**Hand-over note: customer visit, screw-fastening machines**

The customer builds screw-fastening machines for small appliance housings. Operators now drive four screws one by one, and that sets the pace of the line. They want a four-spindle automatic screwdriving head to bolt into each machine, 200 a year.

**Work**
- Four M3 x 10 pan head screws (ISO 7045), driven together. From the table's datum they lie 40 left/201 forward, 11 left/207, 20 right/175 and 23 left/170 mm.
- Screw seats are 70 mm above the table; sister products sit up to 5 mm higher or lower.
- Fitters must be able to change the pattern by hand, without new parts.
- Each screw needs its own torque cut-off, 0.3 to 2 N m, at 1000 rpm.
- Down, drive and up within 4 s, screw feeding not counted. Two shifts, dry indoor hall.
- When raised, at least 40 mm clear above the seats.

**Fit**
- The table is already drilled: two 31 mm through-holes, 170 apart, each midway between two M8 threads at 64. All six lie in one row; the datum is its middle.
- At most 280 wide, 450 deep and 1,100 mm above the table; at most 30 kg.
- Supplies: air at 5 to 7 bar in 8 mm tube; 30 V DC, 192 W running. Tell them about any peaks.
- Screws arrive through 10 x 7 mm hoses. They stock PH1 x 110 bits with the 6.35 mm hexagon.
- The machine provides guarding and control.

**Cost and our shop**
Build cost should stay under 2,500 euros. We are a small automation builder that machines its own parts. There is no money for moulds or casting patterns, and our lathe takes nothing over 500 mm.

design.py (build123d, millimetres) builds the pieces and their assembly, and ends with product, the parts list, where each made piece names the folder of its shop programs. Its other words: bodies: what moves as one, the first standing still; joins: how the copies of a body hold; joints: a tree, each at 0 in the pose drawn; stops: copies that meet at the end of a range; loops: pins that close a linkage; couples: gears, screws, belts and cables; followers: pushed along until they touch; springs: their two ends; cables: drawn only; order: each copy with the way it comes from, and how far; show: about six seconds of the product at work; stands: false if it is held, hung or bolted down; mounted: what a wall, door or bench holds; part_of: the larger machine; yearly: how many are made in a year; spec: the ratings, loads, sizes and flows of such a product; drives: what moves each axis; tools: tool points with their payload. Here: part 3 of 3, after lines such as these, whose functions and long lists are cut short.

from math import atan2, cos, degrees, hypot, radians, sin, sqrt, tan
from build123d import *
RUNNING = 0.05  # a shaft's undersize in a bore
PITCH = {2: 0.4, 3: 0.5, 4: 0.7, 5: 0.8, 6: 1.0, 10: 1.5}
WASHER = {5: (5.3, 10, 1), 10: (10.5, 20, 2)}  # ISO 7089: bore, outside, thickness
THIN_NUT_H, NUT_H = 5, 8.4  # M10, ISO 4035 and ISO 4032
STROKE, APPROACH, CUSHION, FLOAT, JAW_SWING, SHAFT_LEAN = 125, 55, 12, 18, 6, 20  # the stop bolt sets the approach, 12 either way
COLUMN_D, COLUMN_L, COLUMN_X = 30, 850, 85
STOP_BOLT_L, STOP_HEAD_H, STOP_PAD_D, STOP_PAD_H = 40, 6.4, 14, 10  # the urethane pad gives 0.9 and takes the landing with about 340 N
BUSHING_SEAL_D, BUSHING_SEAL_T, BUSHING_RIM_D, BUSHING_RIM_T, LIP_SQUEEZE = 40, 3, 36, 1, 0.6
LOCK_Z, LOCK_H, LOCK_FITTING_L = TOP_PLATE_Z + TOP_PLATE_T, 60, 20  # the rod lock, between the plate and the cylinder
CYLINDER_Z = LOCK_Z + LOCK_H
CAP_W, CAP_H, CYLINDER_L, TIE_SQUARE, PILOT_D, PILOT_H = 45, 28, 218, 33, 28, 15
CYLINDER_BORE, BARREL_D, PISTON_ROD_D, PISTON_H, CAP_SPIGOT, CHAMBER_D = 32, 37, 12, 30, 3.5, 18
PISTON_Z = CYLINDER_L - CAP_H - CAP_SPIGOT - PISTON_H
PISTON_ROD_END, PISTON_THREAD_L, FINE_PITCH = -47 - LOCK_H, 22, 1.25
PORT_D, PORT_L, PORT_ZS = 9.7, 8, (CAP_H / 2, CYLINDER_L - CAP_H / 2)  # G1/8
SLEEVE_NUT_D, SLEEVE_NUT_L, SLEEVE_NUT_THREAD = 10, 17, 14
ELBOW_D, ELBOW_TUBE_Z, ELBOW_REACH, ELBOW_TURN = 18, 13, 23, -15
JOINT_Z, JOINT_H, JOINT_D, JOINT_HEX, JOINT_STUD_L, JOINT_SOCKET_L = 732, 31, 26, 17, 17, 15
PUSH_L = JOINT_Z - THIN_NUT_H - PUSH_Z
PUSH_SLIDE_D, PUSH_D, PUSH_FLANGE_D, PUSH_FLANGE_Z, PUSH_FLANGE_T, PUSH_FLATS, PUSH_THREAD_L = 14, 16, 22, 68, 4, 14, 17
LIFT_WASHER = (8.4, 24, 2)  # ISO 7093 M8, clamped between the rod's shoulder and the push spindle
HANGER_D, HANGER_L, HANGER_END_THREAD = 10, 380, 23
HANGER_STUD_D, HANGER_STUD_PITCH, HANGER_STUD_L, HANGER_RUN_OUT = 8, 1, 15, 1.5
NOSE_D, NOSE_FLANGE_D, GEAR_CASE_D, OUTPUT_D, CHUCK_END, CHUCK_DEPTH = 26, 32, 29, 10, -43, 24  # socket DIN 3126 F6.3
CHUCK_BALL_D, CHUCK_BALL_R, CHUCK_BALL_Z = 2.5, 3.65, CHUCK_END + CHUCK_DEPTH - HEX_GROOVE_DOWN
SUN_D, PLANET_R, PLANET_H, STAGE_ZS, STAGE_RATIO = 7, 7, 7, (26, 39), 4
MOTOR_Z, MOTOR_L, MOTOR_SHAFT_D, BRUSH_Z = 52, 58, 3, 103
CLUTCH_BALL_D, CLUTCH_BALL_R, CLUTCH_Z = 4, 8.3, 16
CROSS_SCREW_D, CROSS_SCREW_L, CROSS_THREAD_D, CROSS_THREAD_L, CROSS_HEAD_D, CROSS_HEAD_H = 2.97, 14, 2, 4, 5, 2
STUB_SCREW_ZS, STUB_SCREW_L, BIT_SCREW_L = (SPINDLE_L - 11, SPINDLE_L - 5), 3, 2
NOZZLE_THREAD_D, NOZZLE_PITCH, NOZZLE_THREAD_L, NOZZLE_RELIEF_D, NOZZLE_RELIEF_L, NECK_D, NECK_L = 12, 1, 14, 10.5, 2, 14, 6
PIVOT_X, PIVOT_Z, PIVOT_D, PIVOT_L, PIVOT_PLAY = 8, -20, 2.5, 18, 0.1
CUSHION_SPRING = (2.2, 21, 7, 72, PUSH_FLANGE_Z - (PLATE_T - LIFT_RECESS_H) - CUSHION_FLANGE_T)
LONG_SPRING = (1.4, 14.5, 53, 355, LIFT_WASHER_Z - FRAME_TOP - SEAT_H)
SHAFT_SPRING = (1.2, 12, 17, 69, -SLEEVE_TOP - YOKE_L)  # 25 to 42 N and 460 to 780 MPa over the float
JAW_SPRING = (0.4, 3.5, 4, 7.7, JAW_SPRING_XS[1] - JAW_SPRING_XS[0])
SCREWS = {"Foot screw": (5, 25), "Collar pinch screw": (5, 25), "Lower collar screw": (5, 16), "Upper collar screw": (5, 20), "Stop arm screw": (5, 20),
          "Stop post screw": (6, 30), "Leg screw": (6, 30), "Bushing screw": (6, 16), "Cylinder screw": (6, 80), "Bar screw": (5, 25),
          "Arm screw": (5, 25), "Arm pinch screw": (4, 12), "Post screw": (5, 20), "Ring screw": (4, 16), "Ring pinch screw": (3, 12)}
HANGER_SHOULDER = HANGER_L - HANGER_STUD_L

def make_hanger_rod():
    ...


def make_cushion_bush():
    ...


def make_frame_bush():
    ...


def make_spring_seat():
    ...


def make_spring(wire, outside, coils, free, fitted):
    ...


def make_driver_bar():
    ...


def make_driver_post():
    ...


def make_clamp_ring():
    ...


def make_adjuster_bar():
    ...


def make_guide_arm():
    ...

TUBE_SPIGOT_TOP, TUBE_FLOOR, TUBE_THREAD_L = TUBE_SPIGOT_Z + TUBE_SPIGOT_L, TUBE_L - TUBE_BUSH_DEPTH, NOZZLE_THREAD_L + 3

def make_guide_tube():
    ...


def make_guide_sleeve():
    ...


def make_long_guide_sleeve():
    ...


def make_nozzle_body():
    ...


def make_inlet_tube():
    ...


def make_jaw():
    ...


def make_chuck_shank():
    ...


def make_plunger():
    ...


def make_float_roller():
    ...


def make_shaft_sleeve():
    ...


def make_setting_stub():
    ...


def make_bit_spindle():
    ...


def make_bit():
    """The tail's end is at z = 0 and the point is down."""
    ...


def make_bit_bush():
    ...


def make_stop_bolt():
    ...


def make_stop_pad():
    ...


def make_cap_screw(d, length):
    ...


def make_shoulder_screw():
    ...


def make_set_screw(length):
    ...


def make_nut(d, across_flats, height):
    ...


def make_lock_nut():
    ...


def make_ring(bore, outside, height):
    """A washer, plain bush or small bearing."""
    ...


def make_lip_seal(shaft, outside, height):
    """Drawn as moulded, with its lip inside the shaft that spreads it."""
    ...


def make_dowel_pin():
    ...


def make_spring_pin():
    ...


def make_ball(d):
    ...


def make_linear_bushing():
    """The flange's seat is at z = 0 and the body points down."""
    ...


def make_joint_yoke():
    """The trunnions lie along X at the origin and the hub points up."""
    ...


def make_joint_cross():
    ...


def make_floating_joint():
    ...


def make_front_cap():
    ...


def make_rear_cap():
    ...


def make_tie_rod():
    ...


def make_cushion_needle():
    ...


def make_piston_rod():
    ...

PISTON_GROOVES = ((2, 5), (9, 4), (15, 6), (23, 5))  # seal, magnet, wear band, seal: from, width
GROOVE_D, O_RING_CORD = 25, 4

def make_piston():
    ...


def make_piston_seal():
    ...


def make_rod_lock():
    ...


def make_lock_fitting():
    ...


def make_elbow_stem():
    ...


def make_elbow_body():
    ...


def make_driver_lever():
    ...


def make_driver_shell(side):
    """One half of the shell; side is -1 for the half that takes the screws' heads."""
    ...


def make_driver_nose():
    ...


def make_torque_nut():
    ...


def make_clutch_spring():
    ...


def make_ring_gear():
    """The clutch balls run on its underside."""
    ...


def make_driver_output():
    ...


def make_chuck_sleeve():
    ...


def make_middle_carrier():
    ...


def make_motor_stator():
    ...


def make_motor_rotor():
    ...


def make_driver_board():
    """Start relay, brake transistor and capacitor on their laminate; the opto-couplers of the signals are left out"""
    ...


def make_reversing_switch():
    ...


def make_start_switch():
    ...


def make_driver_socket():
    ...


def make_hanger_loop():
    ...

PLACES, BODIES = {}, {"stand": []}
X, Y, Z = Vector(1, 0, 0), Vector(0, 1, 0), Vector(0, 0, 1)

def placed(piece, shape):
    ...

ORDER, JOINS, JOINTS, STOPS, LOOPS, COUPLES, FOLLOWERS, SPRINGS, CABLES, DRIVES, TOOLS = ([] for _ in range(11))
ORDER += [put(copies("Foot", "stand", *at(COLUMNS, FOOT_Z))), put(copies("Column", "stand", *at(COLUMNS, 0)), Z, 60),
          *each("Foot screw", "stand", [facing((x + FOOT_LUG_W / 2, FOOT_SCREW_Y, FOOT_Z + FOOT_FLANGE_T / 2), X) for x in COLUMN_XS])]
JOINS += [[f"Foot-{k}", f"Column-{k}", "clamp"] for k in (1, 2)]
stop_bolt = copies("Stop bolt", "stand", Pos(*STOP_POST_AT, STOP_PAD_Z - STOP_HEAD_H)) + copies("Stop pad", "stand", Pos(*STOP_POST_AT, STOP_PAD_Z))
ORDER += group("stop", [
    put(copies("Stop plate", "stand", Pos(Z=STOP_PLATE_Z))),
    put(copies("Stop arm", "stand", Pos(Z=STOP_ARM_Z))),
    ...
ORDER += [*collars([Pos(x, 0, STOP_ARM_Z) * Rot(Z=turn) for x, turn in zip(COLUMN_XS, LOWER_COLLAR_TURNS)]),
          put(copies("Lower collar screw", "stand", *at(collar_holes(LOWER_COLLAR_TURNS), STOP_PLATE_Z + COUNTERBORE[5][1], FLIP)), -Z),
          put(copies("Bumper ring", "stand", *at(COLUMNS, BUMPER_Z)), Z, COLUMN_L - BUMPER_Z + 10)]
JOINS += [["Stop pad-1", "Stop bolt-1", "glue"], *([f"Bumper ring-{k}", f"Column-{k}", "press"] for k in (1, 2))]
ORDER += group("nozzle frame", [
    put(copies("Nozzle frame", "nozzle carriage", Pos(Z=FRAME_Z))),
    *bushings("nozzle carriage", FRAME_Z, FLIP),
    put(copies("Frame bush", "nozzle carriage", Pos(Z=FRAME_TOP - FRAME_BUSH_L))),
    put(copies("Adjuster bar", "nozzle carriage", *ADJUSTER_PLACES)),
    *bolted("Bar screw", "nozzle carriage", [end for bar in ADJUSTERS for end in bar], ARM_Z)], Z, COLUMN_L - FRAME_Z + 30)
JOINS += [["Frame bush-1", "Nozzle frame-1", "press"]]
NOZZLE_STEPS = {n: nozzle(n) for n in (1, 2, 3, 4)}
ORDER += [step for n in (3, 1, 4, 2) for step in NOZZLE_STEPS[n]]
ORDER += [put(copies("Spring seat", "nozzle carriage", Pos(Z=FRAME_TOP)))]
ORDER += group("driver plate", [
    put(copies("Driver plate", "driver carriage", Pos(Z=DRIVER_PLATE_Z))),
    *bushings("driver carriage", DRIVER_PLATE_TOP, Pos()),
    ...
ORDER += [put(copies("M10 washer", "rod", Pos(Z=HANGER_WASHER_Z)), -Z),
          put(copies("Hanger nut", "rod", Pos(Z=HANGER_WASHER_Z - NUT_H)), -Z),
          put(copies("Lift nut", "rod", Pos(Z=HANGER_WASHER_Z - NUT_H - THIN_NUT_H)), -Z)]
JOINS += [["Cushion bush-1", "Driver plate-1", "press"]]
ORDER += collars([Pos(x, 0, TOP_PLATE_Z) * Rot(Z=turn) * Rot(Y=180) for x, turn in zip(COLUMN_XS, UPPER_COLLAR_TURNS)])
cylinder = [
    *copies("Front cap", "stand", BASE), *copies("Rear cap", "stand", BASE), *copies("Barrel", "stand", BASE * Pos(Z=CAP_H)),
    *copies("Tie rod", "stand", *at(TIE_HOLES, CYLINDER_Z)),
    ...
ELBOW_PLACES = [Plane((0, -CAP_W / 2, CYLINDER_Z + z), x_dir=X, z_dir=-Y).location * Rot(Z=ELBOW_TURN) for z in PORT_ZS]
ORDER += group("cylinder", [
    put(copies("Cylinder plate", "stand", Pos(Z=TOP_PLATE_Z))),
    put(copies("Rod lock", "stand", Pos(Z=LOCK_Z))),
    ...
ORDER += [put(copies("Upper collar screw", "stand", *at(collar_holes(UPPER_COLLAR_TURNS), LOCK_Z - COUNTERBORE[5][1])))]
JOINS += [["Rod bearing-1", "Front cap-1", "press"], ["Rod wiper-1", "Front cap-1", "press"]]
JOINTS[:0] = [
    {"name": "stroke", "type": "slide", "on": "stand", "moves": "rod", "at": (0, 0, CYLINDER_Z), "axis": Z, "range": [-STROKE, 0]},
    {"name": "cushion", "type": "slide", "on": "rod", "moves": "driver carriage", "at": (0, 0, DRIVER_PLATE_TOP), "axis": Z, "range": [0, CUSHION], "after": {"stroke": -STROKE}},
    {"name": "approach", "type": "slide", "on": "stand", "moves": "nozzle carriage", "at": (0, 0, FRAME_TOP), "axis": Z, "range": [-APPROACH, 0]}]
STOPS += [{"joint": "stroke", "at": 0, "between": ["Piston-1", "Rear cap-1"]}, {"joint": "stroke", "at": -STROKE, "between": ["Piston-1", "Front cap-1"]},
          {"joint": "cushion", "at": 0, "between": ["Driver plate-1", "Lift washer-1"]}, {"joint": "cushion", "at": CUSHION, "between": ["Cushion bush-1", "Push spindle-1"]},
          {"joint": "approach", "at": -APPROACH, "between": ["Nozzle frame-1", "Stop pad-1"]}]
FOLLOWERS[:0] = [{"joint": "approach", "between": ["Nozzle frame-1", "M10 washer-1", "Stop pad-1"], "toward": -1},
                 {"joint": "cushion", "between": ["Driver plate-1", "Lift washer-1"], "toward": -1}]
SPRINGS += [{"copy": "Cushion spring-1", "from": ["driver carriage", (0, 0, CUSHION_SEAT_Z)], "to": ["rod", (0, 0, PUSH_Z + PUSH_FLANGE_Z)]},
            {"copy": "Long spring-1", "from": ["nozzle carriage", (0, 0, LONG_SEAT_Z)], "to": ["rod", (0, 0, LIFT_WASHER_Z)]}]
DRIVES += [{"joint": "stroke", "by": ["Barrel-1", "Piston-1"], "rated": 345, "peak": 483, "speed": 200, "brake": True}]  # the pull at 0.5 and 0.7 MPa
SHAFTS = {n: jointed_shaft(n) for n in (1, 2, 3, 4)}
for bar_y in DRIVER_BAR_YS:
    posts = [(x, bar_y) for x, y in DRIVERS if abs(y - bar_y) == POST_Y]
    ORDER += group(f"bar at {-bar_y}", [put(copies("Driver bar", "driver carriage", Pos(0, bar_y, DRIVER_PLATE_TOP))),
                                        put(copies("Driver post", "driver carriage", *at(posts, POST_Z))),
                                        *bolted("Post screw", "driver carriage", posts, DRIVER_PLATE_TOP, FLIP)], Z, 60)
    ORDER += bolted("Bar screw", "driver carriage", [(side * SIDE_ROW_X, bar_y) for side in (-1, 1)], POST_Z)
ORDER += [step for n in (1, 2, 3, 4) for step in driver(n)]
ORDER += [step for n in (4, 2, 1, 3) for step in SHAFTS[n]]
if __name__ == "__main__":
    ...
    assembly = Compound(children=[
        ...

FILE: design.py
        *placed("Hanger rod", make_hanger_rod()),  # Hanger rod
        *placed("Cushion bush", make_cushion_bush()),  # Cushion bush
        *placed("Frame bush", make_frame_bush()),  # Frame bush
        *placed("Spring seat", make_spring_seat()),  # Spring seat
        *placed("Driver bar", make_driver_bar()),  # Driver bar
        *placed("Driver post", make_driver_post()),  # Driver post
        *placed("Clamp ring", make_clamp_ring()),  # Clamp ring
        *placed("Adjuster bar", make_adjuster_bar()),  # Adjuster bar
        *placed("Guide arm", make_guide_arm()),  # Guide arm
        *placed("Guide tube", make_guide_tube()),  # Guide tube
        *placed("Guide sleeve", make_guide_sleeve()),  # Guide sleeve
        *placed("Long guide sleeve", make_long_guide_sleeve()),  # Long guide sleeve
        *placed("Bit bush", make_bit_bush()),  # Bit bush
        *placed("Nozzle body", make_nozzle_body()),  # Nozzle body
        *placed("Inlet tube", make_inlet_tube()),  # Inlet tube
        *placed("Jaw", make_jaw()),  # Jaw
        *placed("Chuck shank", make_chuck_shank()),  # Chuck shank
        *placed("Plunger", make_plunger()),  # Plunger
        *placed("Shaft sleeve", make_shaft_sleeve()),  # Shaft sleeve
        *placed("Float roller", make_float_roller()),  # Float roller
        *placed("Setting stub", make_setting_stub()),  # Setting stub
        *placed("Bit spindle", make_bit_spindle()),  # Bit spindle
        *placed("Bit", make_bit()),  # Bit
        *placed("Cushion spring", make_spring(*CUSHION_SPRING)),  # Cushion spring
        *placed("Long spring", make_spring(*LONG_SPRING)),  # Long spring
        *placed("Shaft spring", make_spring(*SHAFT_SPRING)),  # Shaft spring
        *placed("Jaw spring", make_spring(*JAW_SPRING)),  # Jaw spring
        *placed("Linear bushing", make_linear_bushing()),  # Linear bushing
        *placed("Driving yoke", make_joint_yoke()),  # Driving yoke
        *placed("Driven yoke", make_joint_yoke()),  # Driven yoke
        *placed("Joint cross", make_joint_cross()),  # Joint cross
        *placed("Floating joint", make_floating_joint()),  # Floating joint
        *placed("Rod lock", make_rod_lock()),  # Rod lock
        *placed("Lock fitting", make_lock_fitting()),  # Lock fitting
        *placed("Elbow stem", make_elbow_stem()),  # Elbow stem
        *placed("Elbow body", make_elbow_body()),  # Elbow body
        *placed("Front cap", make_front_cap()),  # Front cap
        *placed("Rear cap", make_rear_cap()),  # Rear cap
        *placed("Tie rod", make_tie_rod()),  # Tie rod
        *placed("Cushion needle", make_cushion_needle()),  # Cushion needle
        *placed("Piston rod", make_piston_rod()),  # Piston rod
        *placed("Piston", make_piston()),  # Piston
        *placed("Driver lever", make_driver_lever()),  # Driver lever
        *placed("Driver nose", make_driver_nose()),  # Driver nose
        *placed("Torque nut", make_torque_nut()),  # Torque nut
        *placed("Clutch spring", make_clutch_spring()),  # Clutch spring
        *placed("Ring gear", make_ring_gear()),  # Ring gear
        *placed("Middle carrier", make_middle_carrier()),  # Middle carrier
        *placed("Driver output", make_driver_output()),  # Driver output
        *placed("Chuck sleeve", make_chuck_sleeve()),  # Chuck sleeve
        *placed("Motor stator", make_motor_stator()),  # Motor stator
        *placed("Motor rotor", make_motor_rotor()),  # Motor rotor
        *placed("Driver board", make_driver_board()),  # Driver board
        *placed("Reversing switch", make_reversing_switch()),  # Reversing switch
        *placed("Start switch", make_start_switch()),  # Start switch
        *placed("Driver socket", make_driver_socket()),  # Driver socket
        *placed("Hanger loop", make_hanger_loop()),  # Hanger loop
        *placed("Spring pin", make_spring_pin()),  # Spring pin
        *placed("Driver shell left", make_driver_shell(-1)),  # Driver shell left
        *placed("Driver shell right", make_driver_shell(1)),  # Driver shell right
        *placed("Bushing seal", make_lip_seal(COLUMN_D, BUSHING_SEAL_D, BUSHING_SEAL_T)),  # Bushing seal
        *placed("Barrel", make_ring(CYLINDER_BORE, BARREL_D, CYLINDER_L - 2 * CAP_H)),  # Barrel
        *placed("Rod bearing", make_ring(PISTON_ROD_D + RUNNING, 15, 18)),  # Rod bearing
        *placed("Rod wiper", make_lip_seal(PISTON_ROD_D, 20, 5)),  # Rod wiper
        *placed("Piston seal", make_piston_seal()),  # Piston seal
        *placed("Piston magnet", make_ring(GROOVE_D, CYLINDER_BORE - 1, PISTON_GROOVES[1][1])),  # Piston magnet
        *placed("Wear band", make_ring(GROOVE_D, CYLINDER_BORE - RUNNING, PISTON_GROOVES[2][1])),  # Wear band
        *placed("Clutch washer", make_ring(OUTPUT_D + 0.4, 21.8, 2)),  # Clutch washer
        *placed("Clutch ball", make_ball(CLUTCH_BALL_D)),  # Clutch ball
        *placed("Chuck ball", make_ball(CHUCK_BALL_D)),  # Chuck ball
        *placed("Planet", make_ring(2.5, SUN_D, PLANET_H)),  # Planet
        *placed("Motor bearing", make_ring(MOTOR_SHAFT_D, 8, 3)),  # Motor bearing
        *placed("Shell screw", make_cap_screw(2, 12)),  # Shell screw
        *placed("Foot screw", make_cap_screw(*SCREWS["Foot screw"])),  # Foot screw
        *placed("Collar pinch screw", make_cap_screw(*SCREWS["Collar pinch screw"])),  # Collar pinch screw
        *placed("Lower collar screw", make_cap_screw(*SCREWS["Lower collar screw"])),  # Lower collar screw
        *placed("Upper collar screw", make_cap_screw(*SCREWS["Upper collar screw"])),  # Upper collar screw
        *placed("Stop arm screw", make_cap_screw(*SCREWS["Stop arm screw"])),  # Stop arm screw
        *placed("Stop post screw", make_cap_screw(*SCREWS["Stop post screw"])),  # Stop post screw
        *placed("Leg screw", make_cap_screw(*SCREWS["Leg screw"])),  # Leg screw
        *placed("Bushing screw", make_cap_screw(*SCREWS["Bushing screw"])),  # Bushing screw
        *placed("Cylinder screw", make_cap_screw(*SCREWS["Cylinder screw"])),  # Cylinder screw
        *placed("Bar screw", make_cap_screw(*SCREWS["Bar screw"])),  # Bar screw
        *placed("Arm screw", make_cap_screw(*SCREWS["Arm screw"])),  # Arm screw
        *placed("Arm pinch screw", make_cap_screw(*SCREWS["Arm pinch screw"])),  # Arm pinch screw
        *placed("Post screw", make_cap_screw(*SCREWS["Post screw"])),  # Post screw
        *placed("Ring screw", make_cap_screw(*SCREWS["Ring screw"])),  # Ring screw
        *placed("Ring pinch screw", make_cap_screw(*SCREWS["Ring pinch screw"])),  # Ring pinch screw
        *placed("Cross screw", make_shoulder_screw()),  # Cross screw
        *placed("Bit screw", make_set_screw(BIT_SCREW_L)),  # Bit screw
        *placed("Stub screw", make_set_screw(STUB_SCREW_L)),  # Stub screw
        *placed("Stop bolt", make_stop_bolt()),  # Stop bolt
        *placed("Stop pad", make_stop_pad()),  # Stop pad
        *placed("Stop nut", make_nut(10, 16, THIN_NUT_H)),  # Stop nut
        *placed("Lift washer", make_ring(*LIFT_WASHER)),  # Lift washer
        *placed("Cross nut", make_lock_nut()),  # Cross nut
        *placed("M5 washer", make_ring(*WASHER[5])),  # M5 washer
        *placed("M10 washer", make_ring(*WASHER[10])),  # M10 washer
        *placed("Hanger nut", make_nut(10, 16, NUT_H)),  # Hanger nut
        *placed("Lift nut", make_nut(10, 16, THIN_NUT_H)),  # Lift nut
        *placed("Rod nut", make_nut(10, 16, THIN_NUT_H)),  # Rod nut
        *placed("Jaw pin", make_dowel_pin()),  # Jaw pin
    ])


def made(piece, material, finish, **more):
    return {piece: {"folder": piece.lower().replace(" ", "_"), "material": material, "finish": finish, **more}}


def thread(d, pitch, start, end, male=False):
    return {"male": male, "d": d, "pitch": pitch, "from": start, "to": end}


def unit_parts(name, parts):
    """The parts of one bought unit: piece: (material, finish, grams) and, where it has them, its threads."""
    return {piece: {"bought": name, "material": part[0], "finish": part[1], "grams": part[2], **({"threads": part[3]} if part[3:] else {})} for piece, part in parts.items()}


ALUMINIUM, STEEL, ALLOY_STEEL, BEARING_STEEL, BRONZE = "aluminium 6061-T6", "steel C45", "alloy steel 42CrMo4", "bearing steel 100Cr6", "phosphor bronze"
ORANGE, BLACK = "#ffa23a plastic", "black plastic"
PORT_THREADS = [[thread(PORT_D, 0.907, (0, -CAP_W / 2, z), (0, PORT_L - CAP_W / 2, z)), thread(5, 0.5, (0, CAP_W / 2, z), (0, CAP_W / 2 - 10, z))] for z in PORT_ZS]

product = {
    "name": "Four-spindle automatic screwdriving head",
    "yearly": 200,
    "part_of": "screw-fastening machine",
    "stands": False,
    "mounted": ["Foot-1", "Foot-2"],  # two M8 each, over a 31 hole for the column's end; the stay leg only stands on the table
    "pieces": {
        **made("Column", "hardened shaft steel", "chrome"),
        **made("Foot", ALUMINIUM, "aluminium"),
        **made("Collar", ALUMINIUM, "aluminium"),
        **made("Bumper ring", "TPU", "#e8c63c plastic"),
        **made("Cylinder plate", ALUMINIUM, "aluminium"),
        **made("Stop plate", ALUMINIUM, "aluminium"),
        **made("Stop arm", ALUMINIUM, "aluminium"),
        **made("Stop post", STEEL, "chrome"),
        **made("Stay leg", STEEL, "chrome"),
        **made("Driver plate", ALUMINIUM, "aluminium"),
        **made("Nozzle frame", ALUMINIUM, "aluminium"),
        **made("Push spindle", STEEL, "chrome", threads=[thread(HANGER_STUD_D, HANGER_STUD_PITCH, (0, 0, 0), (0, 0, PUSH_THREAD_L)),
                                                         thread(10, FINE_PITCH, (0, 0, PUSH_L), (0, 0, PUSH_L - PUSH_THREAD_L))]),
        **made("Hanger rod", STEEL, "chrome", threads=[thread(10, PITCH[10], (0, 0, 0), (0, 0, HANGER_END_THREAD), True),
                                                       thread(HANGER_STUD_D, HANGER_STUD_PITCH, (0, 0, HANGER_L), (0, 0, HANGER_SHOULDER + HANGER_RUN_OUT), True)]),
        **made("Cushion bush", BRONZE, "bronze"),
        **made("Frame bush", BRONZE, "bronze"),
        **made("Spring seat", STEEL, "chrome"),
        **made("Cushion spring", "spring steel", "steel"),
        **made("Long spring", "spring steel", "steel"),
        **made("Shaft spring", "spring steel", "steel"),
        **made("Jaw spring", "spring steel", "steel"),
        **made("Driver bar", ALUMINIUM, "aluminium"),
        **made("Driver post", STEEL, "chrome"),
        **made("Clamp ring", ALUMINIUM, "aluminium"),
        **made("Adjuster bar", ALUMINIUM, "aluminium"),
        **made("Guide arm", STEEL, "blackened steel"),
        **made("Guide tube", "stainless steel 304", "stainless steel", threads=[thread(NOZZLE_THREAD_D, NOZZLE_PITCH, (0, 0, 0), (0, 0, TUBE_THREAD_L))]),

        **made("Guide sleeve", "stainless steel 303", "stainless steel"),
        **made("Long guide sleeve", "stainless steel 303", "stainless steel"),
        **made("Nozzle body", ALLOY_STEEL, "nickel", threads=[thread(NOZZLE_THREAD_D, NOZZLE_PITCH, (0, 0, NOZZLE_THREAD_L), (0, 0, NOZZLE_RELIEF_L), True)]),
        **made("Inlet tube", "stainless steel 304", "stainless steel"),
        **made("Jaw", "tool steel O1", "nickel"),
        **made("Chuck shank", ALLOY_STEEL, "chrome"),
        **made("Plunger", ALLOY_STEEL, "chrome"),
        **made("Shaft sleeve", BEARING_STEEL, "chrome"),
        **made("Float roller", BEARING_STEEL, "steel"),
        **made("Setting stub", ALLOY_STEEL, "chrome"),
        **made("Bit spindle", ALLOY_STEEL, "chrome"),
        **unit_parts("power bit PH1 x 110, blade 4, shank DIN 3126 E6.3, S2 steel hardened to 60 HRC", {"Bit": ("tool steel S2", "steel", 14.5)}),
        **unit_parts("self-lubricating wrapped bush ISO 3547 10x12x12, PTFE-lined bronze", {"Bit bush": (BRONZE, "bronze", 3.3)}),
        **unit_parts("stop bolt M10x40 with bonded urethane pad 14 x 10, 90 Shore A", {
            "Stop bolt": (STEEL, "zinc steel", 35, [thread(10, PITCH[10], (0, 0, 0), (0, 0, -STOP_BOLT_L), True)]), "Stop pad": ("TPU", "black rubber", 1.8)}),
        **unit_parts("shoulder screw 3x14, M2, hardened and ground", {"Cross screw": (ALLOY_STEEL, "steel", 1.1, [
            thread(CROSS_THREAD_D, PITCH[2], (0, 0, -CROSS_SCREW_L), (0, 0, -CROSS_SCREW_L - CROSS_THREAD_L), True)])}),
        **unit_parts("flanged linear ball bushing LMK30LUU", {"Linear bushing": (BEARING_STEEL, "steel", 720), "Bushing seal": ("rubber NBR", "black rubber", 2)}),
        **unit_parts("pin-and-block universal joint 12 x 34, bore 6, 4 N m", {
            "Driving yoke": (ALLOY_STEEL, "blackened steel", 8), "Driven yoke": (ALLOY_STEEL, "blackened steel", 8), "Joint cross": (ALLOY_STEEL, "steel", 2)}),
        **unit_parts("floating joint M10x1.25, 26 x 48", {"Floating joint": (STEEL, "blackened steel", 100, [
            thread(10, FINE_PITCH, (0, 0, JOINT_H), (0, 0, JOINT_H - JOINT_SOCKET_L)), thread(10, FINE_PITCH, (0, 0, 0), (0, 0, -JOINT_STUD_L), True)])}),
        **unit_parts("meter-out flow control elbow SL8-01, G1/8", {
            "Elbow stem": ("brass C360", "nickel", 22, [thread(PORT_D, 0.907, (0, 0, 0), (0, 0, 1 - PORT_L), True)]), "Elbow body": ("PBT-GF30", "#e4e0dc plastic", 6)}),
        **unit_parts("double-acting tie-rod air cylinder SC32x125-S, rod 60 longer, 1 MPa", {
            "Front cap": ("aluminium A380", "#2c2d33 paint", 130, PORT_THREADS[0]), "Rear cap": ("aluminium A380", "#2c2d33 paint", 125, PORT_THREADS[1]),
            "Barrel": ("aluminium 6063-T6", "aluminium", 118),
            "Tie rod": (STEEL, "zinc steel", 55, [thread(6, PITCH[6], (0, 0, 0), (0, 0, SLEEVE_NUT_THREAD))]),
            "Cushion needle": ("brass C360", "brass", 1, [thread(5, 0.5, (0, 0, -1), (0, 0, -9), True)]),
            "Rod bearing": ("sintered bronze", "bronze", 8), "Rod wiper": ("rubber NBR", "black rubber", 1),
            "Piston rod": (STEEL, "chrome", 263, [thread(10, FINE_PITCH, (0, 0, PISTON_ROD_END), (0, 0, PISTON_ROD_END + PISTON_THREAD_L), True),
                                                 thread(PISTON_ROD_D, FINE_PITCH, (0, 0, PISTON_Z + PISTON_H), (0, 0, PISTON_Z), True)]),
            "Piston": (ALUMINIUM, "aluminium", 48, [thread(PISTON_ROD_D, FINE_PITCH, (0, 0, PISTON_H), (0, 0, 0))]),
            "Piston seal": ("rubber NBR", "black rubber", 1.5), "Piston magnet": ("ferrite", "dark grey plastic", 4),
            "Wear band": ("acetal (POM)", "white plastic", 2.5)}),
        **unit_parts("rod lock for 32 mm air cylinder with 12 mm rod, spring-applied, 600 N, opens at 4 bar", {
            "Rod lock": (ALUMINIUM, "aluminium", 300, [thread(PORT_D, 0.907, (0, CAP_W / 2, LOCK_H / 2), (0, CAP_W / 2 - PORT_L, LOCK_H / 2))])}),
        **unit_parts("straight push-in fitting G1/8 for 8 mm tube", {
            "Lock fitting": ("brass C360", "nickel", 20, [thread(PORT_D, 0.907, (0, 0, 0), (0, 0, 1 - PORT_L), True)])}),
        **unit_parts("inline electric screwdriver, DC motor 30 V 48 W, 1000 rpm, planetary gearbox 16:1, clutch 0.3-2 N m, remote start", {
            "Driver shell left": ("ABS", ORANGE, 22), "Driver shell right": ("ABS", ORANGE, 22), "Driver lever": ("ABS", BLACK, 5),
            "Driver nose": (STEEL, "blackened steel", 120), "Torque nut": (STEEL, "blackened steel", 28), "Clutch spring": ("spring steel", "steel", 8),
            "Clutch washer": (STEEL, "steel", 4), "Clutch ball": (BEARING_STEEL, "steel", 0.3), "Ring gear": ("sintered steel", "steel", 36),
            "Planet": ("sintered steel", "steel", 1.7), "Middle carrier": ("sintered steel", "steel", 12), "Driver output": (ALLOY_STEEL, "steel", 42),
            "Chuck sleeve": (STEEL, "steel", 5), "Chuck ball": (BEARING_STEEL, "steel", 0.065), "Motor stator": ("mild steel S235", "zinc steel", 115),
            "Motor rotor": ("copper", "copper", 70), "Motor bearing": (BEARING_STEEL, "steel", 0.7), "Driver board": ("FR4", "green plastic", 8),
            "Reversing switch": ("PA6", BLACK, 1), "Start switch": ("PA6", BLACK, 1), "Driver socket": ("PA6", BLACK, 3),
            "Hanger loop": ("spring steel", "steel", 0.4), "Shell screw": (STEEL, "blackened steel", 0.4)}),
        **{piece: {"bought": f"ISO4762 M{size}x{length}", "finish": "blackened steel"} for piece, (size, length) in SCREWS.items()},
        "Bit screw": {"bought": f"ISO4026 M3x{BIT_SCREW_L}"},
        "Stub screw": {"bought": f"ISO4026 M3x{STUB_SCREW_L}"},
        "Cross nut": {"bought": "ISO10511 M2"},
        "Stop nut": {"bought": "ISO4035 M10"},
        "Lift washer": {"bought": "large washer ISO 7093 M8", "material": STEEL, "finish": "zinc steel", "grams": 6.2},
        "M5 washer": {"bought": "ISO7089 M5"},
        "M10 washer": {"bought": "ISO7089 M10"},
        "Hanger nut": {"bought": "ISO4032 M10"},
        "Lift nut": {"bought": "ISO4035 M10"},
        "Rod nut": {"bought": "ISO4035 M10x1.25"},
        "Jaw pin": {"bought": f"ISO2338 {PIVOT_D}x{PIVOT_L}", "finish": "steel"},
        "Spring pin": {"bought": "coiled spring pin ISO 8750 2x12", "material": "spring steel", "finish": "blackened steel", "grams": 0.2},
    },
    "bodies": BODIES,
    "joins": JOINS,
    "joints": JOINTS,
    "stops": STOPS,
    "loops": LOOPS,
    "couples": COUPLES,
    "followers": FOLLOWERS,
    "springs": SPRINGS,
    "cables": CABLES,
    "drives": DRIVES,
    "tools": TOOLS,
    "order": ORDER,
    "show": [{"move": {"stroke": -APPROACH}, "seconds": 1},
             {"move": {"stroke": -STROKE, **{f"spindle {n}": 720 for n in SHAFTS}}, "seconds": 2},
             {"move": {f"spindle {n}": 1080 for n in SHAFTS}, "seconds": 1, "steady": True},
             {"move": {"stroke": 0}, "seconds": 2}],
    "spec": {"grams": 25000, "volts": 30, "watts": 192,
             "mates": [["Foot-1", "holes 64"], ["Foot-2", "holes 64"]],
             "flows": [*({"of": "air", "bar": 7, "in": (elbow * Pos(ELBOW_REACH - 3, 0, ELBOW_TUBE_Z)).position, "out": (0, 1 - CHAMBER_D / 2, CYLINDER_Z + z), "bore": 3}
                         for elbow, z in zip(ELBOW_PLACES, PORT_ZS)),
                       {"of": "air", "bar": 7, "in": (0, CAP_W / 2 + LOCK_FITTING_L - 3, LOCK_Z + LOCK_H / 2), "out": (0, CAP_W / 2 - PORT_L - 2, LOCK_Z + LOCK_H / 2), "bore": 3}],
             "loads": [{"in": "Barrel-1", "bar": 7}, *({"joint": f"spindle {n}", "newton_metres": 2} for n in SHAFTS),
                       *({"on": f"Bit-{n}", "newtons": 140, "way": Z} for n in SHAFTS)]},  # a quarter of the cylinder's push at 0.7 MPa
}
